We're bidding for a framework contract from a group of regional grid operators. They buy by public tender. They want a professional quadcopter that carries a daylight and thermal camera for inspecting lines, pylons and substations. Expect 150 aircraft a year. Price carries a lot of the score, so aim for a build cost of 6,000 euros without the camera, with tooling spread over three years.

The tender sheet fixes take-off mass at 6.0 kg, with 1.4 kg of that for the camera and whatever steadies it. Drive power is 1,600 W, and packs are 22.2 V because they're keeping their chargers. I want 20 minutes of hover with the camera running. With the propellers off it has to go in a van locker 680 mm square and 450 mm high. The camera is theirs: 98.5 mm long, 112.5 wide, 67.5 high, 672 g, 1/4-20 tripod thread, HDMI out, serial control. It must look 40° up and 120° down from level, keep circling a pylon without ever unwinding, turn at 100°/s, and stay level when the aircraft banks 25°. Crews take it off by hand, no tools, because it travels in its own case. Radio is 2.4 GHz for control, 868 MHz for telemetry and 5.8 GHz for the live picture.

It'll fly in light rain and get handled roughly. A 3 g landing, a hand leaning on a rotor with 100 N, or a 40 N knock on the camera mustn't break anything. They also want a cut-off on the outside that stops the motors whatever the flight electronics are doing, and lights that tell its left side from its right.

**Design reasoning**

**Where six kilograms go**

Hover time and mass pull against each other, so I start there. A six-cell pack of 16.6 Ah holds 22.2 × 16.6 = 369 Wh and weighs 1.9 kg. The 1,600 W limit gives four 400 W motors, which draw 1,600 / 22.2 = 72 A together. A 90 A connector covers that.

My mass sum comes to 4.45 kg of aircraft and 1.92 kg of payload, 6.37 kg in all. At that weight each rotor lifts 15.6 N. With a 406 mm propeller the ideal power is 15.6^1.5 / √(2 × 1.225 × 0.129) = 109 W. At 58 % overall efficiency, four rotors take about 755 W, and the electronics bring it to 780 W. Using 85 % of the pack gives 24 minutes. A 14 inch propeller needs 16/14 of the rotor power and leaves about 21 minutes, with nothing for wind or an ageing pack. So it is 16 inch.

The rotors stand 540 mm apart on a square. The pods then span 598 mm, which fits the locker without folding. Folding arms would add four hinges in the main load path to save room that nobody asked for, so the arms are fixed.

**A hull that arms and legs pull on**

The cost aim decides the shell material. Carbon laminate would be light and stiff, but two shells and four arms mean 900 hand lay-ups a year. I mould them in PA6-GF30 instead. All four arms are alike, so one tool makes 600 a year. Moulding the arms in one piece with the belly would need a tool some 600 mm across and make every broken arm a new hull from the start.

The shells are 1.6 to 2 mm thick and bonded at the chine. They shouldn't carry concentrated loads, so a centre frame is bonded into the belly. The payload's ring still clamps the belly's floor, whose strength and creep must be worked out. The frame has a closed box in each flank, two spars across, and four stubs for the arms. Such a shape can't leave a simple mould, and at 150 a year it is sintered in PA12, with holes to let the powder out.

A hand on a rotor is the arm's worst case. At the root, 100 N × 266 mm = 26.6 N m falls on the frame's spigot. Its section modulus is about 1,200 mm³, so it sees 22 MPa. Sintered PA12 breaks near 45 MPa, but the notch at the arm screw's insert and the weakness across its layers aren't in that sum.

At the outer end I don't want the motor held by screws that clamp nylon, because it creeps. Two milled aluminium collars are bonded in each arm, 45 mm apart, and the aluminium motor seat is screwed down on them, metal on metal. The pod round it is only a printed fairing. The speed controller lies in the swollen end of the arm, where air passes to the pod.

The legs splay and rake, so that the camera can turn between them. At the camera's height the leg axes stand about 180 mm from the pan axis, and the yoke's corners swing at 130 mm. If one leg takes the whole 3 g landing at its foot, 190 N acts 133 mm off the socket's mouth: 25 N m on a 22 × 20.4 mm tube, or 93 MPa. On the skid's tail the lever is 179 mm and the stress 125 MPa, or some 375 at the bolt's hole. Drawn 7075-T6 yields above 450. A 5 mm plate of 7075 over each socket spreads the moment into the frame.

**A camera that comes off by hand**

Four thumb screws would be cheap, but they are slow and easily lost, and the wiring would need its own plug. I use a bayonet: three unevenly spaced lugs, so it enters one way only, a 45° turn, and a sprung bolt that drops in at the end. Ten spring pins on concentric rings make the electrical connection as it turns.

Below the bayonet, a spun aluminium disc carries a plate on four silicone dampers. Soft mounts can tear, so four headed pins hang through clearance holes and catch the plate after 1.5 mm of stretch.

**Three axes without gears**

Geared servos would be smaller, but backlash shows in a zoomed picture. Each axis has a direct-drive motor of 0.3 N m, 0.4 at peak, with a 13 mm hollow shaft. To reach 120°/s in 0.2 s takes 10.5 rad/s². If I put all 1.92 kg at 0.1 m radius, pan needs 0.20 N m. Roll moves about 1.3 kg: 0.14 N m to accelerate and 0.06 for 5 mm of imbalance. Tilt needs less. Slots and screws at each link let the crew's workshop balance the camera, which these motors depend on.

Pan turns endlessly through a slip ring in its shaft. Roll has ±30°. When the aircraft banks 25° and the camera looks to the side, tilt has to make up the bank, and a range of 45° up and 135° down would leave only 20° up or 110° down. So tilt runs from 65° up to 145° down. Both axes have a pin stop a few degrees further. The camera's leads pass within 2 mm of the tilt axis, so the swing draws them out by less than 0.2 mm. The camera hangs in a two-sided cradle, with the tilt motor on one side and a ball bearing on the other. A single-sided arm would save mass but put the camera's whole moment on one motor.

The bearings are the tight spot. With the lens pointing straight down, a 40 N side knock on its tip acts 175 mm below the far pan bearing and gives 40 × 175 / 9.5 = 737 N on the near one. That size is rated a little under 600 N static, so such a knock can dent it. The same 40 N pressed down on a level lens puts only about 93 MPa into the roll post, but about 690 N on the roll motor's front bearing, which is too much as well.

HDMI won't go through this slip ring, so a converter on the camera sends composite video through it instead.

**Leads, rain and the cut-off**

The main button sits in the transom and works a solid-state switch in the battery lead, upstream of everything else. Pressing it takes a hand between the turning rear propellers, so it must move down to a leg, in a larger radio case. Whether a hand gets there well clear of the blades must be tried with them at rest. Power runs to the speed controllers inside the arms. The video transmitter and telemetry modem sit in cases on the legs, with their cables inside the tubes. The compass shares the left case, away from the pack's currents. Lamps shine green from the right-hand pods and red from the left. Other colours could tell the sides apart too, but pilots know green as the right side, and green on the left could make one steer into a line. For the same reason no red or green status lamp shows on the legs' outer sides: the cases cover those of the radios and leave only a yellow one in sight.

The battery cover hooks in at the nose and is held by three quarter-turn studs on a foam gasket. Most cable holes in metal walls have grommets; those in the disc, the pan arm and the motor seats, and the slot in the idler's yoke arm, still need edging. Water that does get in leaves by four drains in the belly and one in the chin.

**Building it and opening it again**

Frame, ring and leg sockets go into the lower shell first, then boards, arms, pods and legs. The hull's own leads are plugged and tied while it is open. Tray and bay walls follow, then the upper shell is bonded on. The gimbal is built separately, starting from the plate that hangs on the dampers.

In service, a coin opens the cover and two straps free the pack. A pod comes off with two screws and unplugs inside the arm. The arms are bonded, so a broken one is a factory repair. I accept that for a light, simple root.

**Against the brief**

- Take-off mass: missed, 6.37 kg against 6.0. With a 1.4 kg payload it would be 5.85, which leaves 0.15 for stronger rotor motors and the larger radio case; to be weighed.
- Payload: missed, 1.92 kg against 1.4. The camera and three motors alone are 1.15 kg. Only the tilt motor can shrink, as pan's and roll's must grow. Motors and metal parts must lose 0.52 of the 1.25 kg that isn't camera, even with the larger bearings that the knock calls for. New sums of mass, torque and strength must show that they can.
- Drive power and voltage: met, 4 × 400 W at 22.2 V.
- Hover: estimated at 24 minutes against 20; to be tested.
- Locker: met, 598 mm square and 389 mm high without propellers, against 680 and 450.
- Camera fit: met on its tripod thread, with serial control passed through. The live picture is only composite quality; the buyer must be asked if that will do.
- Camera angles: travel met, 65° up, 145° down, endless pan, ±30° roll. When the aircraft banks 25° and the camera looks to the side, 65 − 25 = 40° up and 145 − 25 = 120° down remain. How much of the picture hull and leg then hide must be checked.
- Turning speed: 120°/s by the motor's rating; to be tested with the camera on.
- Removal by hand: met. The grip draws the bolt back 4 mm against under 5 N, and a 45° turn frees the payload.
- Radio bands: met, all three fitted.
- 3 g landing: to be tested. The leg tube holds on paper, but if one skid's front tip takes it all, 190 N × 172 mm = 33 N m bends a 10 × 8 mm carbon tube to about 560 MPa. If the maker's rating is lower, the skid must be thicker. The nylon frame round the leg plates needs the test too.
- 100 N on a rotor: missed halfway out on a blade, where 100 × 101 / 17.5 = 577 N falls on a motor bearing rated near 200 N static. The motors need larger ones on a thicker shaft, as the same 10 N m bends the 4 mm one to about 1,600 MPa. The spigot sees 22 MPa with the hand on the hub and 31 on the blade; its notches must be worked out, and it must be tested with the glue joint.
- 40 N knock: missed at the lens, where a pan bearing sees 737 N and a roll bearing about 690 N against a rating under 600. Both must give way to motors with a wider stator and 15 × 24 × 5 mm bearings, rated over 1,000 N, which makes them heavier. Kept 8.5 mm apart, as the present length allows, pan's then sees 40 × 175 / 8.5 = 824 N; roll's must be worked out with the camera's weight added.
- Light rain: to be tested.
- Cut-off: missed. It stops the motors, but is out of safe reach. The larger radio case and the button's lead up the leg have to be worked out, and the reach tried. Side lights: met, green on the right and red on the left.
- Build cost: not costed. Parts, labour and tooling over 450 aircraft must be added up against 6,000 euros. One arm tool, no laminating, and sintering for the low-volume pieces serve it.

The model that follows still has the button in the transom, the small bearings in rotor and gimbal motors, and the heavy payload. It mustn't be released until all three are put right.

design.py (build123d, millimetres) builds the pieces and their assembly, and ends with product, the parts list, where each made piece names the folder of its shop programs. Its other words: bodies: what moves as one, the first standing still; joins: how the copies of a body hold; joints: a tree, each at 0 in the pose drawn; stops: copies that meet at the end of a range; springs: their two ends; cables: drawn only; order: each copy with the way it comes from, and how far; show: about six seconds of the product at work; yearly: how many are made in a year; spec: the ratings, loads, sizes and flows of such a product; drives: what moves each axis; tools: tool points with their payload; balances: it walks, flies, swims or balances; tolerances: datums, sizes and fits that matter, by piece. Part 1 of 5:

FILE: design.py
"""Camera quadcopter: four 16 inch rotors on a flat monocoque, T-skids, and a three-axis gimbal on a bayonet."""

import functools
import math

from build123d import *


LOW = (Align.CENTER, Align.CENTER, Align.MIN)
HIGH = (Align.CENTER, Align.CENTER, Align.MAX)
SIDES = (-1, 1)  # right, left

# Threads: pitch, tap drill, clearance hole
PITCH = {2: 0.4, 2.5: 0.45, 3: 0.5, 4: 0.7, 5: 0.8}
TAP_DRILL = {2: 1.6, 2.5: 2.05, 3: 2.5, 4: 3.3, 5: 4.2}
CLEAR = {2: 2.4, 2.5: 2.9, 3: 3.4, 4: 4.5, 5: 5.5}
DRILL_POINT = 0.3  # a 118 degree point, in diameters
INSERT_D, INSERT_L, INSERT_BOSS = 4, 5, 9
SINK_D = 6.8  # countersink for ISO 10642 M3

# Hull
SKIN, WALL, DRAFT, BOND = 1.6, 2, 1.5, 0.1  # wall of the belly and the arms, other walls, degrees, glue gap
GAP = 0.3  # glue gap or play at a large sintered face
BELT_Z, BELT_FALL = 324, 0.12  # the crease under the upper skin: its height at x = 0 and its fall toward the nose
SEAM_Z, SEAM_FALL = 313.5, 0.105  # the chine, where the two shells are bonded
HULL = [  # x, crown z, shoulder y, z, belt y, chine y, belly y, z
    (-176, 354, 36, 352, 44, 46, 30, 298),
    (-140, 358, 47, 353, 56, 58, 34, 290),
    (-108, 361, 53, 354, 66, 69, 39, 284),
    (-80, 363, 56, 355, 82, 86, 43, 280),
    (-52, 365, 57, 355, 94, 100, 47, 276),
    (-15, 367, 58, 355, 96, 102, 52, 269),
    (20, 366, 58, 353, 96, 102, 56, 265),
    (52, 360, 57, 347, 93, 99, 56, 265),
    (80, 348, 54, 339, 79, 83, 54, 267),
    (105, 334, 48, 328, 61, 64, 50, 270),
    (125, 321, 37, 317, 46, 48, 39, 272),
    (144, 309, 22, 308, 28, 29.5, 22, 274),
]
HULL_STATIONS, GATE_LAND_Y = 24, 101.5
HULL_ENDS = [(255, -91, 122), (280, -116, 123), (304, -140, 139), (406, -200, 207)]  # z, x of the raked transom, x of the chin
TRANSOM_W, CHIN_W, END_FACET = 48, 36, 0.6  # flat middle of each end; slope of the facets beside it
PAD_Z, PAD_D, PAD_FLARE, PAD_H = 262, 112, 0.65, 24  # conical pad under the belly
COVER_EDGE = [(-158, 28), (-130, 45), (-85, 54), (-20, 56), (50, 55), (92, 51), (116, 39), (128, 24)]  # x, half width
HATCH_EDGE = [(-146, 28), (-122, 41), (-94, 47), (92, 47), (108, 36), (114, 24)]  # battery hatch
REAR_PANEL_EDGE = [(-138, 28), (-112, 39), (-75, 44), (-27, 46)]
FRONT_PANEL_EDGE = [(-12, 46), (45, 45), (85, 40), (107, 26)]
COVER_T, COVER_PLAY = 2.4, 0.6
PANEL_PROUD, PANEL_SUNK, PANEL_LAP = 0.8, 1, 5  # the panels are bonded on a ledge of the frame
COVER_STUD_AT, COVER_BOSS_D, COVER_BOSS_H, COVER_SEAT_D = [(-20, -49.2, 354), (-20, 49.2, 354), (-149.5, 0, 353.5)], 8.8, 2.6, 10.4  # three quarter-turn studs
STUD_D, STUD_HEAD, STUD_REACH, STUD_RETAINER = 3.2, (6.4, 1.6), 5.5, (5.6, 0.8)  # head and retaining washer: diameter and thickness
RECEPTACLE_D, RECEPTACLE_L, RECEPTACLE_WIRE = 5.5, 6, (0.8, 3.5)  # its spring wire: diameter and depth
COVER_TAB_X, COVER_TAB_W, COVER_TAB_T = -176, 20, 1.6  # a finger lifts the cover by this tongue, which overhangs the transom
HOOK_W, HOOK_T, HOOK_REACH, HOOK_SWING = 40, 2.5, 8, 1  # the cover's nose hooks under the shell, and its tail swings down by so many degrees
HOOK_PLAY, HOOK_WEDGE, HOOK_LEAD_IN = 0.05, 4, (3, 1.5)  # the hook is arched like the ledge, and wedges the nose down on the gasket: play, degrees, length and height of its ramp
GASKET_W, GASKET_T, GASKET_ROOM = 2.5, 2, 1.3  # foam tape in a rebate under the cover's edge
COVER_RIB_INSET, COVER_RIB_T, COVER_RIB_H = 2.8, 2, 6.5  # a rib under the cover, inside the hatch's edge, keeps it down on the gasket between the studs
SCOOP = [(-11, 60), (20, 60), (55, 59.5), (84, 58.5), (58, 75), (20, 78)]  # x, y of the lens-shaped hollow in each flank
SCOOP_DEPTH = 0.6
FAIRING_AT, FAIRING_SIZE, AERIAL_D = (99, 52, 272), (26, 14, 10), 3
NOSE_CAMERA_Z, NOSE_LENS_D, NOSE_CAMERA_W, NOSE_DOME_D, BEZEL_D, BEZEL_X = 282, 8, 14, 14, 16.8, (118, 126)
BEZEL_BROW = 5  # over the dome the bezel runs on, and ends flush with the raked chin
FRAME_Y, FRAME_SKIN, FRAME_RIB_X, FRAME_RIB_T = 58, 1.4, 4, 3  # the centre frame's box in each flank: inner wall, skin, the leg's rib
FRAME_VENTS, FRAME_VENT_D = [(-62, 297), (-24, 289), (27, 281), (64, 281)], 10  # x, z of the holes that let powder and water out
DRAIN_D, DRAIN_ANGLES, CHIN_DRAIN_X = 5, (33, 147, 213, 327), 108  # water leaves the belly pad fore and aft, and the chin
LEAD_HOLE_D, LEAD_COLLAR_H = 9, 5  # a collar keeps it from the payload's connector
SEAM_LAP_X, SEAM_LAP_Y, SEAM_LAP_H = (-46, 50), 93, 7  # a ridge on the frame backs the seam and takes the upper shell
SWITCH_Z, SWITCH_D, SWITCH_L, TRANSOM_T = 326, 16, 20, 1.8  # the main switch in the transom, between and below the rear rotors

# Rotor square. An arm's own frame has its origin in the middle of the pod, X outward and Z along the rotor's axis.
POD_XY, POD_Z_FRONT, POD_Z_REAR = 270, 328, 340
ARM_HEADING, DIHEDRAL = 43, 4
CORNERS = [(1, -1), (1, 1), (-1, 1), (-1, -1)]  # front right, front left, rear left, rear right
ARM = [(18, 40, 40, 9, SKIN), (82, 38, 35, 8, SKIN), (103, 30, 22, 6, 2.1), (266, 36, 24, 7, SKIN)]  # distance from the pod, width, depth, corner, wall
ARM_WAIST, ARM_ROOT = ARM[2][0], ARM[3][0]
STUB_L, STUB_WALL, SPIGOT_L, SPIGOT_WALL = 70, 2.5, 60, (3.2, 1.6)  # the frame's stub that carries the arm; the spigot's wall at root and tip
ARM_SCREW_AT = ARM_ROOT - 20  # a screw locks the bonded arm on its spigot
NOTCH_L = (24, 30)  # of the shells' notches, before and behind the arm's root
COLLAR_T, COLLAR_WALL, COLLAR_R, COLLAR_LEAD_IN = 7, 1.5, 1.7, 0.5  # two collars are bonded in the arm's end, and the motor seat is screwed down on their beds
COLLAR_SLOTS, COLLAR_BOSS = [(9.5, 5), (8, 3.4)], (7, 5)  # length and width of the slots under each bed; width and depth of the inner collar's boss
SEAT_SCREW_HOLE = 6.1  # the head of a seat screw passes the arm's wall and bears on its collar
POD_H, POD_D, POD_TOP_D, POD_FOOT_D, POD_BELT = 72, 57, 50, 52, 8
POD_SEAM_W, POD_SEAM_DEPTH = 0.6, 0.25  # the line round its waist
POD_WALL, POD_LAND_T = 1.3, 2.5  # the barrel is only a fairing; it is thicker where it is screwed to the seat
POD_BORE, POD_FOOT_BORE, SEAT_NOSE_R = POD_D - 2 * POD_WALL, POD_FOOT_D - 2 * POD_WALL, POD_D / 2 - POD_LAND_T
POD_PORT_W, POD_PORT_H, POD_PORT_R = 35, 20, 2  # where the motor seat enters
POD_SCREW_ANGLE, POD_SCREW_Z, POD_SCREW_SINK_D, POD_SCREW_SINK = 32, 5, 5.4, 1
SLIT_L, SLIT_W, SLIT_Z, SLIT_PLAY = 19, 2.5, 5, 0.2
GUIDE_FOOT, GUIDE_T, GUIDE_WEB_Y, GUIDE_DRAFT = -7.5, 2.1, 24.6, 0.6  # a light guide stands over each pair of lamps
SEAT_W, SEAT_H, SEAT_TOP_T, SEAT_WALL = 34, 18, 2, 1.5  # motor seat
SEAT_TAIL_W, SEAT_SHOULDER, SEAT_END, SEAT_CORNER_R = 28, -18, -84, 6
SEAT_WAIST, SEAT_NOSE_POCKET, SEAT_POCKET_R = 11.9, (24, 7.5), 3.5  # its channel's half width between the cap's screws; its end and half width between the pod's
SEAT_POSTS, SEAT_POST_D = (-33, -78), 7  # one over each collar
SEAT_WINDOWS, SEAT_WINDOW_D, SEAT_WINDOW_Z, SEAT_VENT_D = (-68, -56, -44, -9, 9), 10, -1, 10  # for lightness and cooling air; the first three have a vent over the speed controller
SEAT_LEAD_SLOT, SEAT_CENTRE_HOLE = (-20.5, 22, 7), 10  # x, length and width of the phase leads' slot; room for the circlip
SEAT_THREAD, CAP_THREAD, POD_THREAD = (10.5, 12.5), (8.5, 10.5), (5.2, 6.5)  # tapped and drilled depths
LIGHT_SCREW_Y, LIGHT_BOARD_D, LIGHT_BOARD_HOLE, LIGHT_LED = 14.7, 46, 9, (4, 20.3)
BOARD_T = 1.6
ESC_X, ESC_SIZE = -56, (36, 23, 9)
FUSE_X, FUSE_D, FUSE_L = -30, 2.8, 8  # in the lead to the lamps
MOTOR_PCD = 25  # four M3, on rotor and gimbal motors alike
MOTOR_D, MOTOR_H, MOTOR_SHAFT_D = 45, 34.5, 4
MOTOR_BEARINGS = (1.5, 19)  # 684, 4 x 9 x 4
ROOT_PITCH = 10  # degrees: the blade flattens toward its root
PROP_D, PROP_PITCH, PROP_HUB_D, PROP_HUB_T, PROP_HOLES = 406, 137, 20, 4, 12  # 16 x 5.4 inch, two M3 holes 12 apart
BLADE = [(8, 17, 3.8), (20, 19, 3.8), (38, 31, 3.4), (65, 43, 3), (100, 39, 2.6), (140, 30, 2), (175, 20, 1.5), (196, 12, 1.1), (PROP_D / 2, 5, 0.8)]  # radius, chord, thickness
CLAMP_D, CLAMP_T = 20, 1.5

# Landing gear. A leg's own frame has its origin on the skid's axis, Z up the leg and X forward.
FOOT_X, TRACK, SPLAY, RAKE = -73, 432, 23, 14
LEG_D, LEG_BORE, LEG_FROM, LEG_TO = 22, 20.4, 9, 327
SOCKET_D, SOCKET_FROM, SOCKET_TO, SOCKET_PCD, SOCKET_CABLE_D = 25, 296, 334, 16, 8
LEG_PLATE_EDGE, LEG_PLATE_T = [(7, 10), (17, -2), (17, -9), (11, -31)], 5  # half width and y of the hard point that takes the leg's moment into the frame
LEG_PLATE_SCREW, LEG_SPOT_D, LEG_BLOCK_T, LEG_BLOCK_WALL, LEG_BLOCK_Y = (5.5, -25.5), 9.6, 10.5, 2.3, 53  # the frame's block over it
LEG_BOLT_Z, LEG_BOLT_D, LEG_CABLE_Z = 304, 3.2, 104
SKID_D, SKID_BORE, SKID_L, SKID_X = 10, 8, 266, -8
SKID_CAP_D, SKID_CAP_L, SKID_CAP_END, SKID_CAP_BORE = 14, 25, 3, 9.7
TEE_D, TEE_H, TEE_SLEEVE_D, TEE_SLEEVE_L = 26, 42, 13.6, 51
TEE_FOOT_D, TEE_WEB_L, TEE_WEB_H, TEE_WEB_T, TEE_BLEND_R, TEE_CHAMFER = 13, 48, 22, 6, 16, 0.8  # the collar's cone, and the web that blends it into the sleeve fore and aft
CASE_W, CASE_REAR, CASE_SEAM, CASE_WALL = 28, -70, 89, 1.3
CASE_FRONT_Z, CASE_REAR_Z = (45, 126), (61, 107)
CASE_KEEL = (58, 80, 5, 1.2)  # a low rib on its front edge: from, to, width and height
CASE_SCREW = (-17, 8.5)
CASE_DRAIN_X = -16  # rain that runs in along the leg leaves at the foot of the floor, between the screws
CASE_REAR_T, CASE_RIB_X, CASE_RIB_T, RADIO_PLAY = 2.4, (-60, -35), 1.5, 0.2  # the wall that takes the SMA socket; four ribs keep the radio from turning
RADIO_SCREW_X, RADIO_BOSS, RADIO_THREAD = -45, (8.4, 2), 5  # a screw from below holds the radio on a boss: its diameter and the floor under the head
RADIO_SIZE, RADIO_Z = (35, 14, 27), 77
COMPASS_X, COMPASS_SIZE = -45, (16, 3, 14)  # in the left radio case, 230 mm from the pack and its leads
LAMP_X, LAMP_Z, LAMP_D = -40, 67, 3  # only the radio's yellow lamp shows; red and green are kept for the side lights
ANTENNA_X, ANTENNA_Z, SMA_D, SMA_PIN_D = -100, 80, 6.35, 1.3  # SMA, 1/4-36
SMA_L, SMA_REACH, SMA_NUT = 9.5, 4.5, (8, 2)  # bulkhead socket; how deep it goes into the antenna; its nut's flats and thickness
LONG_ANTENNA, SHORT_ANTENNA = (230, 11, 10.5), (167, 10, 8)  # height of the tip, diameter of the rod and of the stub

# Inside the hull, in the belt's frame (X along the crease, Z square to it)
BATTERY_SIZE, BATTERY_X, BATTERY_Z, BATTERY_PLAY = (180, 88, 54), -2, -37, 1
BATTERY_R, BATTERY_ROOM = 6, 2  # the pack's upper edges, and the room that the cover's rib leaves round them
BULKHEAD_T, BRACKET_T, BAY_R = 4, 4, 13  # the centre frame's spars take the arms' bending and the pack's thrust
BULKHEAD_WINDOWS, BULKHEAD_WINDOW_Z = (30, 40), -35  # for the leads, aft and forward
STRAP_X, STRAP_W, STRAP_T = (-66, 62), 20, 1.2
HANDLE_SIZE = (56, 20, 11)  # the pack's lifting loop, over its middle
TERMINAL_AT, TERMINAL_SIZE, PACK_LEAD_PITCH, PACK_LEAD_RISE = (-44, -31), (16, 14, 7.5), 6, 4.2  # its two leads leave a cap on its top, and pass over the aft strap
PAD_SIZE, PAD_LEVEL = (1.5, 60, 18), -24  # a foam pad on each spar takes up the pack's end play
BAY_WALL_L, BAY_WALL_T, BAY_WALL_FOOT, BAY_WALL_Z, BAY_WALL_TOP_L = 100, 1.2, (10, 1.5), (-2, 9, 17), 68  # a wall parts the leads from the pack; heights of its shoulders, its flare and its top
HULL_TIE_AT, HULL_TIE_LUG = (30, 53.6, -31), (6, 3.2, 9)  # behind it a cable tie holds the thin leads to a lug of the frame
GUIDE_RIB_X, GUIDE_RIB_T, GUIDE_RIB_PLAY, GUIDE_RIB_FLARE, GUIDE_RIB_Z = 80, 2, 0.5, 4, (-28, -19)  # four flared ribs and the two bay walls lead the pack in
PLATE_T, TRAY_W, TRAY_SCREW, TRAY_EAR_W, TRAY_EAR_R = 2, 88, (44, 50), 11, 4
DECK_Z, DECK_SCREW, DECK_EAR_W = -8.5, (99, 27), 9  # the deck in the nose carries the GPS receiver
PLUG_AT, PLUG_SIZE, PLUG_SCREW_X, PLUG_PINS = (-117.5, 12, 5), (21, 10, 22), 15.5, (4.5, 11)  # XT90: the middle of the mating face; the plug's body; diameter and pitch of the pins
SOCKET_L, SOCKET_FLANGE, SOCKET_CUPS, PLUG_NOSE = 14, (39, 8, 4), (6.5, 5.5), (18, 7, 9)  # the socket's body, flange and sleeved solder cups; what the plug puts into it
FIN_L, FIN_Z, GABLE_W = 44, (-22, 13), 48  # the socket sits in a fin of the aft spar, which a gable braces
BREAKER_Z, BREAKER_SIZE = -36.5, (13, 46, 22)  # the solid-state switch in the battery's leads, which enter its left end
GPS_X, GPS_SIZE = 108, (36, 36, 9)
RECEIVER_Z, RECEIVER_SIZE = -20, (8, 36, 20)

# Boards in the belly: place, outline, screws and where each lead lands
POWER_AT, POWER_SIZE, POWER_CHAMFER, POWER_HOLES = (-22, 0, 271), (56, 80), 11, [(-23, -20), (-23, 20), (23, -35), (23, 35)]
FLIGHT_AT, FLIGHT_SIZE, FLIGHT_HOLES = (31, 0, 271), (40, 60), [(x, y) for x in (-16, 16) for y in (-17, 17)]
MOUNT_D, MOUNT_H = 6, 4  # the flight board's silicone mounts
POWER_PADS = {"battery": [(-22, -6), (-22, 6)], "rear": [(-13, 35), (-7, 35)], "front": [(7, 35), (13, 35)]}  # plus, minus; the motors' pairs on both sides
POWER_WIRE_HOLES = [(*p, 4.4) for p in POWER_PADS["battery"]] + [(x, j * y, 3) for x, y in POWER_PADS["rear"] + POWER_PADS["front"] for j in SIDES]
POWER_SOCKETS = {"flight": (22.5, -14, None), "payload": (20, 20, -90)}  # x, y, the way that the mouth faces
FLIGHT_SOCKETS = {  # x, y, the way that the mouth faces
    "power": (-15, -6, None), "payload": (-15, 6, None),
    "rear right": (-13, -26.5, -90), "video": (-3.5, -26.5, -90), "front right": (6, -26.5, -90),
    "rear left": (-13.3, 26.5, 90), "modem": (-3.5, 26.5, 90), "front left": (6.3, 26.5, 90),
    "receiver": (16.5, -9.1, 0), "camera": (16.5, -0.7, 0), "gps": (16.5, 8.4, 0),
}
LIGHT_SOCKET = (-11, 0)

# Payload coupling
RING_D, RING_BORE, RING_H, RING_LIP_BORE, RING_LIP_T, RING_PCD = 110, 98, 11, 88, 2.5, 104
RING_GROOVES, RING_GROOVE = [(4, 38), (52, 128), (142, 164), (196, 218), (232, 270), (283, 308), (322, 351)], (4, 7.5)  # hollows under the belly, between its holes: angles; width and depth
LUG_ANGLES, LUG_W, LUG_D, LUG_TURN = (66, 180, 294), 24, 97, 45  # unevenly spaced, so that the payload goes in one way only
RAMP_Y, RAMP_ANGLE = 4.4, 40  # the rear lug's lead-in, which pushes the bolt back
BAYONET_BORE, BAYONET_H, BAYONET_PCD, BAYONET_PLAY, LUG_PLAY = 74, 7.5, 81, 0.1, 0.2
BAYONET_SCALLOP, LEAD_IN = (38, 6, 33), 1.2  # radius, width and half angle of the hollows between its screws; chamfer on lugs and lip
RING_STOP_ANGLES, RING_STOP_Z, RING_STOP_L = (LUG_ANGLES[2] - 17.8, LUG_ANGLES[2] + LUG_TURN + 18.5), 256, 10  # a lug turns between two pins, from its gate to the lock
MARK_D, MARK_Z, MARK_ANGLES = 2, 8, (180, 180 + LUG_TURN)  # two dots on the disc's skirt face the latch when it is locked and when it is offered
PILOT_T, PILOT_H = 1.2, 1.5  # two ribs under the belly centre the ring and the spring pins
SPRUE_X, SPRUE_D = -38, 6.4  # the belly's sprue is cut off level with them
BOLT_D, BOLT_Z, BOLT_NOSE, BOLT_L, BOLT_TRAVEL = 5, 257, -45.5, 12, 4  # the sprung bolt that locks the bayonet
BOLT_BORE, BOLT_THREAD, RING_THREAD = 5.05, (7.5, 9.5), (7, 8.5)
LATCH_W, LATCH_H, LATCH_BACK, LATCH_SCREW_Y, LATCH_END_T = 26, 7.8, -70, 8.5, 2  # the dampers' screw heads pass under the block
GRIP_W, GRIP_T, GRIP_CHEEK = 56, 3, (7, 1.7)  # the latch's bar stands out 13 on each side for two fingers; two cheeks keep it level on the block
CONTACT_D, CONTACT_T, CONTACT_H, CONTACT_PITCH = 62, 2, 4.5, 2.54  # the tracks are 2.2 wide, the screws' bosses lie outside them
CONTACT_SCREW_Y, CONTACT_LEAD_X, BELLY_LEAD_X = 28, -13, 8.5
DISC_D, DISC_H, DISC_T, DISC_R = 146, 22, 1, 3
DISC_TOP = PAD_Z - RING_H
DAMPER_D, DAMPER_H, DAMPER_PCD = 12, 15, 124
DAMPER_CAP_D, DAMPER_CAP_H, DAMPER_CAP_T, DAMPER_CAP_BORE = 14, 7, 2, 7
CATCH_PCD, CATCH_ANGLE, CATCH_D, CATCH_HOLE, CATCH_HEAD = 120, 61, 6, 10, (16, 2)  # four pins hang clear through the isolator plate
CATCH_DROP, CATCH_THREAD = 1.5, (8.5, 10.5)  # their heads catch it when a damper has stretched by a tenth
ISOLATOR_D, ISOLATOR_T, ISOLATOR_SPOKE_W, ISOLATOR_WINDOWS = 138, 2, 20, (68, 128)
ISOLATOR_TOP = DISC_TOP - DISC_T - DAMPER_H
CONTROL_W, CONTROL_HOLE, CONTROL_SCREWS, STANDOFF_D, STANDOFF_H = 68, 16, 58, 4.2, 6  # gimbal board
GIMBAL_SOCKETS = {"aircraft": (-29.8, -2, 180), "slip ring": (0, -27, 90), "camera": (20, -0.5, 180), "pan": (29.8, 0.25, 0)}  # all side-entry, 2 high; x, y, the way that the mouth faces

# Gimbal
DRIVE_D, DRIVE_H, DRIVE_SHAFT_D, DRIVE_BORE = 62, 21, 15, 13
SLIP_RING_D, SLIP_RING_L, SLIP_RING_TOP, SLIP_RING_ROTOR_D, SLIP_RING_STUB = 12.5, 26, 6.5, 7, 23.5  # it hangs in the pan motor's hollow shaft
SLIP_RING_FLANGE_T, SLIP_RING_SCREW_Y, ROTOR_BUSH_L = 1.5, 11.5, 3
DRIVE_BEARINGS = (2, 11.5)  # 6702, 15 x 21 x 4
HUB_D, HUB_W, HUB_T, HUB_BORE, HUB_CHANNEL, HUB_CHANNEL_W, HUB_SCREWS = 56, 31, 6.5, 14, 1, 25.4, (22, -16)
HUB_WINDOWS, HUB_WINDOW_D = [(20, -8), (20, 8), (13, 0), (-20.5, -8), (-20.5, 8)], 8  # for lightness, under the link
LINK_W, SLOT_W = 25, 7
AXIS_Z, TILT_X = 107, 28
PAN_FACE = ISOLATOR_TOP - ISOLATOR_T
PAN_ARM_TOP = PAN_FACE - DRIVE_H - HUB_T + HUB_CHANNEL
PAN_ARM_T, PAN_ARM_NOSE, PAN_ARM_CRANK, PAN_ARM_HEEL, PAN_ARM_TOE = 8, 31, -68, 185, 160
PAN_ARM_SLOT, PAN_ARM_WINDOW, PAN_ARM_WINDOW_W = (10, 27), (-74, 6), 15
BRIDGE_L, BRIDGE_T = 14, 3  # a second screw clamps the pan arm through this plate, across its window
POST_X, POST_T, POST_TOP, POST_SLOT, POST_SCREW_Z, POST_LOCK_Z = -86, 6, 190, (148, 185), 176, 165
POST_SLOT_W, POST_WINDOWS = 5.1, (22, 12, 14)  # the slot guides the post on its two screws; radius, width and half angle of four windows under the motor
ROLL_COVER_H, ROLL_COVER_SCREW_Y, DRIVE_LEAD_R = 18, 25, 22
POST_BUSHES = [(0, 0), (DRIVE_LEAD_R, 0)]  # for the harness and the roll motor's lead
HARNESS_PLUG_Z, HARNESS_PLUG_SIZE = -21, (8, 18, 5)  # in the roll cover
YOKE_WEB = POST_X + DRIVE_H + HUB_T - HUB_CHANNEL
BAR_T, BEND_R = 4, 4
CRADLE_Y, CRADLE_TOP, CRADLE_FOOT_Z, CRADLE_SLOT = 85, 163, 69.5, (81.5, 157)
YOKE_Y = CRADLE_Y - HUB_CHANNEL + HUB_T + DRIVE_H
YOKE_EAR, YOKE_SCREWS, YOKE_THREAD, YOKE_ARM_END, YOKE_ARM_SLOT = -21, (-41, -29), 4, -51, (-46, -4)
BUSH_D, LONG_BUSH_L = 8, POST_T  # hole for a cable bush
YOKE_SLOT_W, YOKE_ARM_EYE, YOKE_ARM_RECESS, YOKE_ARM_CHAMFER = 5, BUSH_D, (14, 1), 1
YOKE_DOWEL, YOKE_DOWEL_FIT = (-26, 8), 3.02  # two dowels in each ear, reamed in line, set motor and idler on one axis
YOKE_DOWEL_SLOT = (3.6, 3.03)  # length and width: the arm takes one dowel in a reamed hole, and the other in a slot that points at that hole
YOKE_ARM_POCKET, YOKE_ARM_POCKET_ANGLES = (22.5, 12, 3), (50, 180, 310)  # radius, width and depth of the hollow on its motor's side
YOKE_WINDOW = (64, 52, 12)  # y, length, width
YOKE_SLOTS = [(23, 18, CLEAR[5]), (-17, 12, CLEAR[5]), *((j * YOKE_WINDOW[0], *YOKE_WINDOW[1:]) for j in SIDES)]
TIE_W, TIE_T, TIE_ROOM = 2.5, 1, 2.6  # a cable tie through each window holds the harness to the yoke
CRADLE_FOOT_W, CRADLE_FOOT_Y, CRADLE_KNOB_Y = 50, (56, 73), 65
CAMERA_PLATE_L, CAMERA_PLATE_W, CAMERA_PLATE_T, CAMERA_PAD_T = 160, 34, 3, 4
CAMERA_PAD_WINDOWS = (24, 14, 32)  # length, width and pitch
CAMERA_Y, CAMERA_SIZE, TRIPOD_D = 15, (98.5, 112.5, 67.5), 6.35  # 1/4-20 UNC
TRIPOD_TRAVEL, TRIPOD_LAND, CAMERA_PLATE_WINDOWS = 12, (46, 28), [(-16, 22), (43, 18)]  # the camera slides fore and aft for balance; y and length of two windows
CONVERTER_Z, CONVERTER_SIZE, HDMI_Z = 33, (32, 8, 22), 53  # on the camera's right wall, behind the tilt motor
SENSOR_Y, SENSOR_SIZE, SENSOR_SCREW_X, SENSOR_LIFT, SENSOR_SOCKET = -40, (30, 20), 11.5, 2, (0, 6)
SENSOR_HOLES = [(i * SENSOR_SCREW_X, 0) for i in SIDES]
IDLER_D, IDLER_L, IDLER_BORE, IDLER_BEARING, IDLER_THREAD = 34, 15.5, 16, (18.99, 5), (5.5, 7.5)  # M7 seat of a 6800 bearing
IDLER_FLANGE_T, IDLER_SHOULDER_D, IDLER_TIP, IDLER_JOURNAL, IDLER_WAY, IDLER_BUSH_SEAT = 4.5, 12.6, 9.5, 10.01, 7, 3  # m5 journal
IDLER_POCKETS = (12.5, 6, 16, 10)  # radius, width, half angle and depth of four hollows between its screws
KNOB_D, KNOB_H = 18, 8
ROLL_RANGE, TILT_RANGE = (-30, 30), (-65, 145)  # the pan turns without end; the tilt has 25 degrees to spare each way for a bank
STOP_D, STOP_HOLE, STOP_L, STOP_R = 3, 2.98, 8, 13.5  # a pin in the idler keeps the unpowered cradle from winding up its cables
STOP_SLOT_W, STOP_SLOT_DEPTH, STOP_ANGLES = 4, 3, (-TILT_RANGE[1] - 3, -TILT_RANGE[0] + 3)  # its slot ends a little past the tilt's range
ROLL_PIN_D, ROLL_PIN_HOLE, ROLL_PIN_L, ROLL_PIN_R = 4, 3.98, 35, 35  # a pin under the roll motor
HORN_W, HORN_ANGLE = 6, ROLL_RANGE[1] + 3  # two horns of the yoke bar meet it a little past the roll's range

BELT = Pos(0, 0, BELT_Z) * Rot(0, math.degrees(math.atan(BELT_FALL)), 0)
SEAM = Plane((0, 0, SEAM_Z), x_dir=(1, 0, -SEAM_FALL), z_dir=(SEAM_FALL, 0, 1))
ARMS = [
    Pos(i * POD_XY, j * POD_XY, POD_Z_FRONT if i > 0 else POD_Z_REAR) * Rot(0, 0, j * (ARM_HEADING if i > 0 else 180 - ARM_HEADING)) * Rot(0, -DIHEDRAL, 0)
    for i, j in CORNERS
]
FEET = [Pos(FOOT_X, j * TRACK / 2, SKID_CAP_D / 2) * Rot(j * SPLAY, 0, 0) for j in SIDES]
LEGS = [foot * Rot(0, RAKE, 0) for foot in FEET]
FLIP = Rot(180, 0, 0)


def circle_of(diameter, count=4, start=45):
    """Points evenly spaced on a circle."""
    return [(diameter / 2 * math.cos(a), diameter / 2 * math.sin(a)) for a in (math.radians(start + 360 * k / count) for k in range(count))]


def about(half, start=0):
    """Four spans of angle, a quarter turn apart."""
    return [(a - half, a + half) for a in range(start, 360, 90)]


def arc_slots(radius, width, spans):
    """Round-ended slots on a circle, each between two angles."""
    with BuildSketch() as slots:
        for start, end in spans:
            SlotArc(Edge.make_circle(radius, start_angle=start, end_angle=end), width)
    return slots.sketch


def turned(points):
    """The half section of a round piece, from (radius, z) corners."""
    return Face(Wire.make_polygon([(r, 0, z) for r, z in points]))


def pin(d, start, end):
    """A round rod or hole between two points."""
    start, end = Vector(start), Vector(end)
    return Solid.make_cylinder(d / 2, (end - start).length, Plane(start, z_dir=end - start))


def boss(d, top, height):
    """A moulded boss, d across at its top."""
    return Pos(top) * Pos(0, 0, -height) * Solid.make_cone(d / 2 + height * math.tan(math.radians(DRAFT)), d / 2, height)


def tapped(d, thread, drilled):
    """A blind tapped hole, from z = 0 down: the thread, the tap drill under it and its point."""
    r = TAP_DRILL[d] / 2
    return Solid.revolve(turned([(0, 1), (d / 2, 1), (d / 2, -thread), (r, -thread), (r, -drilled), (0, -drilled - 2 * r * DRILL_POINT)]), 360, Axis.Z)


def facing(at, normal):
    """A place whose z axis is the normal."""
    return Plane(at, z_dir=normal).location


# ---------------------------------------------------------------- hull


def hull_row(x):
    """The hull's sizes at x, on curves that pass through the rows and never overshoot them."""
    rates = [[(v - u) / (b[0] - a[0]) for u, v in zip(a, b)] for a, b in zip(HULL, HULL[1:])]
    slopes = [rates[0], *([2 * p * q / (p + q) if p * q > 0 else 0 for p, q in zip(a, b)] for a, b in zip(rates, rates[1:])), rates[-1]]
    k = max(i for i in range(len(HULL) - 1) if i == 0 or HULL[i][0] <= x)
    h = HULL[k + 1][0] - HULL[k][0]
    t = (x - HULL[k][0]) / h
    return [(1 + 2 * t) * (1 - t) ** 2 * a + t * (1 - t) ** 2 * h * p + t * t * (3 - 2 * t) * b + t * t * (t - 1) * h * q for a, b, p, q in zip(HULL[k], HULL[k + 1], slopes[k], slopes[k + 1])]


def upper_points(x):
    """The upper section from under the left chine over the crown to under the right one."""
    _, crown, y, z, belt_y, chine_y, *_ = hull_row(x)
    belt, chine = BELT_Z - BELT_FALL * x, SEAM_Z - SEAM_FALL * x
    half = [(1.4 * chine_y - 0.4 * belt_y, 1.4 * chine - 0.4 * belt), (belt_y, belt), (0.47 * y + 0.53 * belt_y, 0.55 * z + 0.45 * belt), (y, z), (0.55 * y, 0.76 * crown + 0.24 * z)]
    return [Vector(x, *p) for p in (*half, (0, crown), *((-a, b) for a, b in reversed(half)))]


def lower_points(x):
    """The lower section from over the right chine under the belly to over the left one."""
    *_, y, belly_y, belly = hull_row(x)
    z = SEAM_Z - SEAM_FALL * x
    half = [((y - belly_y) * (1.18 * t - 0.18 * t * t) + belly_y, (z - belly) * (0.86 * t + 0.14 * t * t) + belly) for t in (1.15, 0.575, 0)]
    return [Vector(x, *p) for p in (*((-a, b) for a, b in half), *reversed(half))]


def inset(points_at, x, depth):
    """A section moved into the hull, so that the wall is depth thick square to the skin."""
    points, ahead, behind = points_at(x), points_at(x + 8), points_at(x - 8)
    out = []
    for k, p in enumerate(points):
        ways = [(b - a).normalized() for a, b in zip(points[max(k - 1, 0) :], points[max(k - 1, 0) + 1 : k + 2])]
        along = (ways[0] + ways[-1]).normalized()
        inward, slope = Vector(0, -along.Z, along.Y), (ahead[k] - behind[k]) / 16
        out.append(p + inward * (depth * math.hypot(1, slope.dot(inward)) / along.dot(ways[0])))
    return out


def stations(start, end):
    return [start + (end - start) * k / (HULL_STATIONS - 1) for k in range(HULL_STATIONS)]


@functools.cache
def upper_skin(depth=0.0, start=HULL[0][0], end=HULL[-1][0]):
    """All that lies deeper than depth under the upper skin, down to a little past the seam."""
    wires = []
    for x in stations(start, end):
        p = inset(upper_points, x, depth)
        dome = Edge.make_spline(p[1:-1], parameters=[0, 0.8, 1.7, 2.8, 4, 5.2, 6.3, 7.2, 8])
        wires.append(Wire([Edge.make_line(p[0], p[1]), dome, Edge.make_line(p[-2], p[-1]), Edge.make_line(p[-1], p[0])]))
    return Solid.make_loft(wires)


@functools.cache
def lower_skin(depth=0.0, start=HULL[0][0], end=HULL[-1][0]):
    """All that lies deeper than depth inside the lower skin, up to a little past the seam."""
    wires = []
    for x in stations(start, end):
        p = inset(lower_points, x, depth)
        flanks = [Edge.make_spline(q, parameters=[0, 1, 2]) for q in (p[:3], p[3:])]
        wires.append(Wire([flanks[0], Edge.make_line(p[2], p[3]), flanks[1], Edge.make_line(p[5], p[0])]))
    return Solid.make_loft(wires)


@functools.cache
def hull_ends(depth=0.0):
    """What the raked transom and the chin, with their corner facets, leave of the hull."""
    wires, reach = [], 160
    for z, tail, chin in HULL_ENDS:
        tail, chin = tail + 1.3 * depth, chin - 1.2 * depth
        half = [(tail, TRANSOM_W / 2), (tail + END_FACET * (reach - TRANSOM_W / 2), reach), (chin - END_FACET * (reach - CHIN_W / 2) / 2, reach), (chin, CHIN_W / 2)]
        wires.append(Wire.make_polygon([(x, y, z) for x, y in (*half, *((x, -y) for x, y in reversed(half)))]))
    return Solid.make_loft(wires, ruled=True)


def belly_pad(z=PAD_Z, d=PAD_D):
    height = PAD_Z + PAD_H - z
    return Solid.make_cone(d / 2, d / 2 + PAD_FLARE * height, height, Plane.XY.offset(z))


def plan(edge, grow=0.0, corner=6):
    """An upright prism through the upper shell, on a faired outline of (x, half width) points."""
    points = [(x + grow * ((k == len(edge) - 1) - (k == 0)), y + grow) for k, (x, y) in enumerate(edge)]
    with BuildSketch(Plane.XY.offset(PAD_Z + PAD_H)) as outline:
        with BuildLine():
            for j in SIDES:
                Spline([(x, j * y) for x, y in points])
            for x, y in (points[0], points[-1]):
                Line((x, -y), (x, y))
        make_face()
        fillet(outline.vertices(), corner + grow)
    return Solid.extrude(outline.sketch.face(), (0, 0, 100))


def arm_row(s):
    """Width, depth, corner and wall of the arm at the distance s from the pod."""
    a, b = next(((a, b) for a, b in zip(ARM, ARM[1:]) if s <= b[0]), ARM[-2:])
    t = min(max((s - a[0]) / (b[0] - a[0]), 0), 1)
    return [u + t * (v - u) for u, v in zip(a[1:], b[1:])]


def arm_outline(width, depth, corner):
    """The arm's rounded octagon; its sides are drafted away from the mould's parting."""
    side = depth / 2 - corner
    quarter = [(width / 2 - side * math.tan(math.radians(DRAFT)), side), (width / 2 - corner, depth / 2)]
    half = [(width / 2, 0), *quarter, *((-y, z) for y, z in reversed(quarter))]
    with BuildSketch() as section:
        Polygon(*half, *((-y, -z) for y, z in half), align=None)
        fillet([v for v in section.vertices() if abs(v.Y) > 0.1], 0.6 * corner)
    return section.sketch


def arm_length(distances, walls=0, less=0.0):
    """A length of arm through the distances from the pod, less so many walls and millimetres all round (one figure, or one for each distance)."""
    sections = []
    for s, more in zip(distances, less if isinstance(less, tuple) else [less] * len(distances)):
        width, depth, corner, wall = arm_row(s)
        off = walls * wall + more
        sections.append((Plane.YZ.offset(-s) * arm_outline(width - 2 * off, depth - 2 * off, corner - 0.6 * off)).face().outer_wire())
    return Solid.make_loft(sections, ruled=True)


def arm_notch(way):
    """The notch for an arm's root in a shell's rim; it opens upward (1) or downward (-1)."""
    width, depth, corner, _ = arm_row(ARM_ROOT)
    y, z = width / 2 + GAP, depth / 2 + GAP
    half = [(y - corner, -z), (y - 0.1, corner - z), (y + 0.5, depth)]
    with BuildSketch() as section:
        Polygon(*((a, way * b) for a, b in half), *((-a, way * b) for a, b in reversed(half)), align=None)
        fillet([v for v in section.vertices() if way * v.Y < 0], 0.6 * corner)
    return Solid.extrude((Plane.YZ.offset(NOTCH_L[0] - ARM_ROOT) * section.sketch).face(), (-sum(NOTCH_L), 0, 0))


def insert_hole(place):
    return place * pin(INSERT_D, (0, 0, 1), (0, 0, -INSERT_L - 1))


TRAY_SCREWS = [BELT * Pos(i * TRAY_SCREW[0], j * TRAY_SCREW[1], BATTERY_Z - PLATE_T) for j in SIDES for i in SIDES]
DECK_SCREWS = [BELT * Pos(DECK_SCREW[0], j * DECK_SCREW[1], DECK_Z) for j in SIDES]
PLUG = BELT * Plane(PLUG_AT, x_dir=(1, 0, 0), z_dir=(0, -1, 0)).location  # its z axis is the way that the plug comes off
PLUG_SCREWS = [PLUG * Pos(i * PLUG_SCREW_X, 0, 0) for i in SIDES]
POWER_SCREWS = [Pos(POWER_AT) * Pos(*p) for p in POWER_HOLES]
FLIGHT_MOUNTS = [Pos(FLIGHT_AT) * Pos(*p, -MOUNT_H) for p in FLIGHT_HOLES]
COVER_STUDS = [Pos(p) for p in COVER_STUD_AT]
ARM_SCREW = Pos(-ARM_SCREW_AT, 0, -arm_row(ARM_SCREW_AT)[1] / 2) * FLIP
ARM_INSERT = ARM_SCREW * Pos(0, 0, -arm_row(ARM_SCREW_AT)[3] - 0.05)
TRANSOM_RAKE = (HULL_ENDS[3][1] - HULL_ENDS[2][1]) / (HULL_ENDS[3][0] - HULL_ENDS[2][0])
SWITCH = facing((HULL_ENDS[2][1] + TRANSOM_RAKE * (SWITCH_Z - HULL_ENDS[2][0]), 0, SWITCH_Z), (-1, 0, TRANSOM_RAKE))
NOSE_SLOPE = math.degrees(math.atan((hull_row(HATCH_EDGE[-1][0])[1] - hull_row(HATCH_EDGE[-1][0] + HOOK_REACH)[1]) / HOOK_REACH))
HOOK = Pos(HATCH_EDGE[-1][0], 0, hull_row(HATCH_EDGE[-1][0])[1]) * Rot(0, NOSE_SLOPE, 0)
FLOOR_Z = PAD_Z + WALL
FLOOR_HOLES = [(*p, CLEAR[3]) for p in circle_of(RING_PCD)] + [(0, j * CONTACT_SCREW_Y, CLEAR[2.5]) for j in SIDES] + [(BELLY_LEAD_X, 0, LEAD_HOLE_D)]
# Drilled after moulding, each as diameter, start and end: for the leg sockets, the nose bezel, the receiver's aerials, the main switch and the drains
SHELL_BORES = [
    *[(SOCKET_D + 2 * BOND, (leg * Pos(0, 0, SOCKET_FROM)).position, (leg * Pos(0, 0, SOCKET_TO + 12)).position) for leg in LEGS],
    (BEZEL_D + 2 * BOND, Vector(BEZEL_X[1] + 10, 0, NOSE_CAMERA_Z), Vector(BEZEL_X[0] - 2, 0, NOSE_CAMERA_Z)),
    *[(AERIAL_D, Vector(FAIRING_AT[0], j * (FAIRING_AT[1] + 10), FAIRING_AT[2] + 2), Vector(FAIRING_AT[0], j * (FAIRING_AT[1] - 6), FAIRING_AT[2] + 2)) for j in SIDES],
    (SWITCH_D + 2 * BOND, (SWITCH * Pos(0, 0, 1)).position, (SWITCH * Pos(0, 0, -8)).position),
    *[(DRAIN_D, *((Rot(0, 0, a) * Pos(PAD_D / 2 + k, 0, FLOOR_Z - k)).position for k in (4, -4))) for a in DRAIN_ANGLES],
    (DRAIN_D, Vector(CHIN_DRAIN_X, 0, FLOOR_Z + 4), Vector(CHIN_DRAIN_X, 0, FLOOR_Z + 12)),
]


def belly_pilots():
    with BuildPart() as pilots:
        for r in (CONTACT_D / 2 + BOND, RING_BORE / 2 - BOND - PILOT_T):
            revolve(turned([(r, PAD_Z), (r, PAD_Z - PILOT_H + 0.3), (r + 0.3, PAD_Z - PILOT_H), (r + PILOT_T - 0.3, PAD_Z - PILOT_H), (r + PILOT_T, PAD_Z - PILOT_H + 0.3), (r + PILOT_T, PAD_Z)]), Axis.Z)
        add(pin(SPRUE_D, (SPRUE_X, 0, PAD_Z), (SPRUE_X, 0, PAD_Z - PILOT_H)))
    return pilots.part


@functools.cache
def lower_moulding():
    with BuildPart() as tongues:  # transom and chin rise past the seam, and the upper shell laps over them
        add(upper_skin(WALL + BOND))
        add(hull_ends(), mode=Mode.INTERSECT)
        add(hull_ends(SKIN), mode=Mode.SUBTRACT)
        split(bisect_by=SEAM, keep=Keep.TOP)
    with BuildPart() as room:
        add(lower_skin(SKIN))
        add(hull_ends(SKIN), mode=Mode.INTERSECT)
        add(belly_pad(FLOOR_Z, PAD_D - 1.2))
    with BuildPart() as shell:
        add(lower_skin())
        add(hull_ends(), mode=Mode.INTERSECT)
        add(belly_pad())
        split(bisect_by=SEAM, keep=Keep.BOTTOM)
        add(room.part, mode=Mode.SUBTRACT)
        add(tongues.part)
        add([arm * arm_notch(1) for arm in ARMS], mode=Mode.SUBTRACT)
        add([boss(7.4, place.position, place.position.Z - FLOOR_Z) for place in POWER_SCREWS + FLIGHT_MOUNTS])  # under the boards
        add([insert_hole(place) for place in POWER_SCREWS] + [place * pin(3.5, (0, 0, 1), (0, 0, -4)) for place in FLIGHT_MOUNTS], mode=Mode.SUBTRACT)
        add(belly_pilots())
        add(boss(LEAD_HOLE_D + 2.4, (BELLY_LEAD_X, 0, FLOOR_Z + LEAD_COLLAR_H), LEAD_COLLAR_H))
        add([pin(d, (x, y, PAD_Z), (x, y, FLOOR_Z + LEAD_COLLAR_H * (d == LEAD_HOLE_D))) for x, y, d in FLOOR_HOLES], mode=Mode.SUBTRACT)
    return shell.part


def make_lower_shell():
    with BuildPart() as shell:
        add(lower_moulding())
        add([pin(*bore) for bore in SHELL_BORES], mode=Mode.SUBTRACT)
    return shell.part


@functools.cache
def upper_form():
    """The upper shell's outside as one solid: the skin, with the cover's recess and the two hollows."""
    with BuildPart() as recess:
        add(plan(COVER_EDGE, COVER_PLAY))
        add(upper_skin(COVER_T + BOND, -170, 138), mode=Mode.SUBTRACT)
        split(bisect_by=SEAM, keep=Keep.TOP)
    with BuildPart() as scoops:
        with BuildSketch(Plane.XY.offset(BELT_Z)):
            with BuildLine():
                Spline(SCOOP[:4])
                Spline(SCOOP[3:] + SCOOP[:1])
            make_face()
            mirror(about=Plane.XZ)
        extrude(amount=40, dir=(0, 0, 1))
        add(upper_skin(SCOOP_DEPTH, -40, 110), mode=Mode.SUBTRACT)
    with BuildPart() as form:
        add(upper_skin())
        split(bisect_by=SEAM, keep=Keep.TOP)
        split(bisect_by=Plane.XZ.offset(-GATE_LAND_Y), keep=Keep.TOP)  # a land for the mould's gate
        add(recess.part, mode=Mode.SUBTRACT)
        add(scoops.part, mode=Mode.SUBTRACT)
        add([place * pin(COVER_SEAT_D, (0, 0, 0), (0, 0, 10)) for place in COVER_STUDS], mode=Mode.SUBTRACT)
    return form.part


def hatch_outline(grow=0.0):
    with BuildSketch() as outline:
        Polygon(*[(x, -y) for x, y in HATCH_EDGE], *reversed(HATCH_EDGE), align=None)
        fillet(outline.vertices(), 5)
        if grow:
            offset(amount=grow)
    return outline.sketch


def make_upper_shell():
    with BuildPart() as room:
        add(upper_skin(WALL))
        add(plan(COVER_EDGE, COVER_PLAY + WALL), mode=Mode.SUBTRACT)
        add(upper_skin(COVER_T + BOND + WALL, -170, 138))
        add([place * FLIP * boss(COVER_BOSS_D - 0.4, (0, 0, RECEPTACLE_L), RECEPTACLE_L + 2) for place in COVER_STUDS], mode=Mode.SUBTRACT)
        add([place * FLIP * boss(COVER_SEAT_D + 2 * WALL, (0, 0, WALL), 3 * WALL) for place in COVER_STUDS], mode=Mode.SUBTRACT)
    with BuildPart() as shell:
        add(upper_form())
        add(hull_ends(), mode=Mode.INTERSECT)
        add(room.part, mode=Mode.SUBTRACT)
        with BuildSketch(Plane.XY.offset(PAD_Z + PAD_H)):
            add(hatch_outline())
            with Locations([p[:2] for p in COVER_STUD_AT]):
                Circle(COVER_BOSS_D / 2, mode=Mode.SUBTRACT)
        extrude(amount=100, mode=Mode.SUBTRACT)
        add([place * pin(RECEPTACLE_D, (0, 0, 1), (0, 0, -RECEPTACLE_L)) for place in COVER_STUDS], mode=Mode.SUBTRACT)
        add([arm * arm_notch(-1) for arm in ARMS], mode=Mode.SUBTRACT)
    return shell.part


BAY_L = BATTERY_SIZE[0] + 2 * BATTERY_PLAY

def leg_plate_outline(grow=0.0):
    """In the left leg's frame; its tail points inboard."""
    with BuildSketch() as outline:
        Polygon(*LEG_PLATE_EDGE[::-1], *((-x, y) for x, y in LEG_PLATE_EDGE), align=None)
        fillet(outline.vertices(), 3)
        if grow:
            offset(amount=grow)
    return outline.sketch


def frame_half():
    """The left half: a closed box in the flank, through which two arm stubs and the leg's block run, and half of each spar."""
    leg, screws, bay = LEGS[1], TRAY_SCREWS[2:], BELT * Pos(BATTERY_X, 0, 0)
    outward = (Align.CENTER, Align.MIN, Align.CENTER)
    seat, tip = SOCKET_TO + LEG_PLATE_T, ARM_ROOT - SPIGOT_L
    with BuildPart() as room:
        with Locations(bay * Pos(0, FRAME_Y + WALL, 0)):
            Box(BAY_L, 60, 200, align=outward)
        add(lower_skin(SKIN + GAP + FRAME_SKIN, -115, 115), mode=Mode.INTERSECT)
        split(bisect_by=SEAM.offset(-WALL), keep=Keep.BOTTOM)
        with Locations((FRAME_RIB_X, 0, SEAM_Z)):
            Box(FRAME_RIB_T, 120, 200, align=outward, mode=Mode.SUBTRACT)
    with BuildPart() as stubs:
        add([arm * arm_length((ARM_ROOT, ARM_ROOT + STUB_L)) for arm in ARMS[1:3]])
        split(bisect_by=Plane.XZ.offset(-FRAME_Y), keep=Keep.BOTTOM)
    with BuildPart() as block:
        extrude(leg * Pos(0, 0, SOCKET_FROM) * leg_plate_outline(GAP + LEG_BLOCK_WALL), seat + 2 * LEG_BLOCK_T - SOCKET_FROM)
        split(bisect_by=Plane.XZ.offset(-LEG_BLOCK_Y), keep=Keep.BOTTOM)
    with BuildPart() as crest:
        add(block.part)
        split(bisect_by=Plane(leg).offset(seat + LEG_BLOCK_T), keep=Keep.BOTTOM)
        with Locations(SEAM.location * Pos(sum(SEAM_LAP_X) / 2, SEAM_LAP_Y, 0)):
            Box(SEAM_LAP_X[1] - SEAM_LAP_X[0], 20, 2 * SEAM_LAP_H, align=outward)
        split(bisect_by=SEAM, keep=Keep.TOP)
        add(upper_skin(WALL + GAP, -70, 70), mode=Mode.INTERSECT)
    with BuildPart() as frame:
        with Locations(bay):
            Box(BAY_L + 2 * BULKHEAD_T, 120, 200, align=outward)
        with BuildSketch(Plane(bay)):
            RectangleRounded(BAY_L, 2 * FRAME_Y, BAY_R)
        extrude(amount=100, both=True, mode=Mode.SUBTRACT)
        add(room.part, mode=Mode.SUBTRACT)
        add(block.part)
        for place in screws:
            add(place * pin(INSERT_BOSS, (0, 0, 0), (0, 0, -20)))
            with Locations(place):
                Box(BRACKET_T, FRAME_Y + 1 - TRAY_SCREW[1], 20, align=(Align.CENTER, Align.MIN, Align.MAX))
        y = BATTERY_SIZE[1] / 2 + GUIDE_RIB_PLAY
        with BuildSketch(*(Plane(bay * Plane.YZ.offset(i * GUIDE_RIB_X).location) for i in SIDES)):
            Polygon((y, GUIDE_RIB_Z[0]), (FRAME_Y + 1, GUIDE_RIB_Z[0] + 4), (FRAME_Y + 1, 0), (y + 2 * GUIDE_RIB_FLARE, 0), (y, GUIDE_RIB_Z[1]), align=None)
        extrude(amount=GUIDE_RIB_T / 2, both=True)
        (x, y, z), (length, bar, height) = HULL_TIE_AT, HULL_TIE_LUG
        with BuildSketch(Plane(BELT * Plane.YZ.offset(x).location)), Locations((y, z)):
            with Locations((-bar, 0)):
                Rectangle(FRAME_Y + 1 - y + bar, height, align=(Align.MIN, Align.CENTER))
            Rectangle(TIE_T + 0.8, TIE_W + 0.8, align=(Align.MIN, Align.CENTER), mode=Mode.SUBTRACT)
        extrude(amount=length / 2, both=True)
        add(lower_skin(SKIN + GAP, -110, 110), mode=Mode.INTERSECT)
        split(bisect_by=SEAM, keep=Keep.BOTTOM)
        add(crest.part)
        add([arm * arm_length((ARM_ROOT - NOTCH_L[0], ARM_ROOT), less=-GAP) for arm in ARMS[1:3]], mode=Mode.SUBTRACT)
        add(stubs.part)
        for arm in ARMS[1:3]:
            add(arm * arm_length((tip, tip + 3, ARM_ROOT), 1, (GAP + 0.7, GAP, GAP)))
            add(arm * arm_length((tip, ARM_ROOT + 8), 1, tuple(GAP + wall for wall in SPIGOT_WALL[::-1])), mode=Mode.SUBTRACT)
            add(arm * arm_length((ARM_ROOT + 8, ARM_ROOT + STUB_L), less=STUB_WALL), mode=Mode.SUBTRACT)
            add(arm * ARM_INSERT * pin(INSERT_BOSS, (0, 0, 0), (0, 0, -INSERT_L - 1)))
        extrude(leg * Pos(0, 0, SOCKET_FROM) * leg_plate_outline(GAP), seat - SOCKET_FROM, mode=Mode.SUBTRACT)
        add(leg * pin(SOCKET_D + 2 * GAP, (0, 0, SOCKET_FROM), (0, 0, SOCKET_TO + GAP)), mode=Mode.SUBTRACT)
        holes = [(0, 0, SOCKET_CABLE_D + 3), *((*p, 6.2) for p in circle_of(SOCKET_PCD)), *((i * LEG_PLATE_SCREW[0], LEG_PLATE_SCREW[1], CLEAR[4]) for i in SIDES)]
        add([leg * pin(d, (x, y, seat), (x, y, seat + 2 * LEG_BLOCK_T)) for x, y, d in holes], mode=Mode.SUBTRACT)
        with Locations([leg * Pos(i * LEG_PLATE_SCREW[0], LEG_PLATE_SCREW[1], seat + LEG_BLOCK_T) for i in SIDES]):  # spot faces for the washers
            Cylinder(LEG_SPOT_D / 2, 2 * LEG_BLOCK_T, align=LOW, mode=Mode.SUBTRACT)
        add([pin(FRAME_VENT_D, (x, FRAME_Y - 1, z), (x, FRAME_Y + WALL + 0.5, z)) for x, z in FRAME_VENTS], mode=Mode.SUBTRACT)
        add([insert_hole(place) for place in screws + [arm * ARM_INSERT for arm in ARMS[1:3]]], mode=Mode.SUBTRACT)
    return frame.part


def make_centre_frame():
    """Bonded into the belly, it ties the arms, the legs and the battery's tray together. Only the ends of its four stubs show."""
    half = frame_half()
    with BuildPart() as frame:
        add(half)
        mirror(about=Plane.XZ)
        for end, width in zip(SIDES, BULKHEAD_WINDOWS):
            with BuildSketch(Plane(BELT * Pos(BATTERY_X + end * BAY_L / 2, 0, BULKHEAD_WINDOW_Z) * Plane.YZ.location)):
                RectangleRounded(width, 60, 6, align=(Align.CENTER, Align.MAX))
            extrude(amount=end * BULKHEAD_T, mode=Mode.SUBTRACT)
        for place in DECK_SCREWS:
            with Locations(place * Pos(0, 0, -2)):
                Box(DECK_SCREW[0] - BATTERY_X - BAY_L / 2 - BULKHEAD_T / 2, BRACKET_T, 7, align=(Align.MAX, Align.CENTER, Align.MAX))
            add(place * pin(INSERT_BOSS, (0, 0, 0), (0, 0, -9)))
            add(insert_hole(place), mode=Mode.SUBTRACT)
        spar, middle, (foot, top) = BATTERY_X - BAY_L / 2, PLUG_AT[1] + BRACKET_T / 2, FIN_Z
        with BuildSketch(Plane(BELT * Plane.YZ.offset(spar).location)):
            Polygon((middle - GABLE_W / 2, foot + 8), (middle + GABLE_W / 2, foot + 8), (middle + BRACKET_T / 2, top), (middle - BRACKET_T / 2, top), align=None)
        extrude(amount=-BULKHEAD_T)
        with BuildSketch(Plane(BELT * Plane.XZ.offset(-middle).location)):
            Polygon((spar - 1, foot), (spar - 1, top), (spar - FIN_L, top), (spar - FIN_L, -1), (spar - 2 * BULKHEAD_T, foot), align=None)
            with Locations((PLUG_AT[0], PLUG_AT[2])):
                RectangleRounded(PLUG_SIZE[0] + 2 * GAP, PLUG_SIZE[1] + 2 * GAP, 1, mode=Mode.SUBTRACT)
                with GridLocations(2 * PLUG_SCREW_X, 1, 2, 1):
                    Circle(CLEAR[3] / 2, mode=Mode.SUBTRACT)
        extrude(amount=BRACKET_T / 2, both=True)
    return frame.part


def make_nose_bezel():
    """Holds the pilot's camera and its dome; its back is at z = 0."""
    r, lens, dome, length = BEZEL_D / 2, NOSE_LENS_D / 2 + BOND, NOSE_DOME_D / 2 + BOND, BEZEL_X[1] - BEZEL_X[0]
    with BuildPart() as bezel:
        with Locations((0, 0, length)):
            add(ring_of(2 * dome, BEZEL_D, BEZEL_BROW))
        add(NOSE_CAMERA.inverse() * hull_ends(), mode=Mode.INTERSECT)
        revolve(turned([(lens, 0), (r - 0.4, 0), (r, 0.4), (r, length), (dome, length), (dome, length - 2), (lens, length - 2)]), Axis.Z)
    return bezel.part
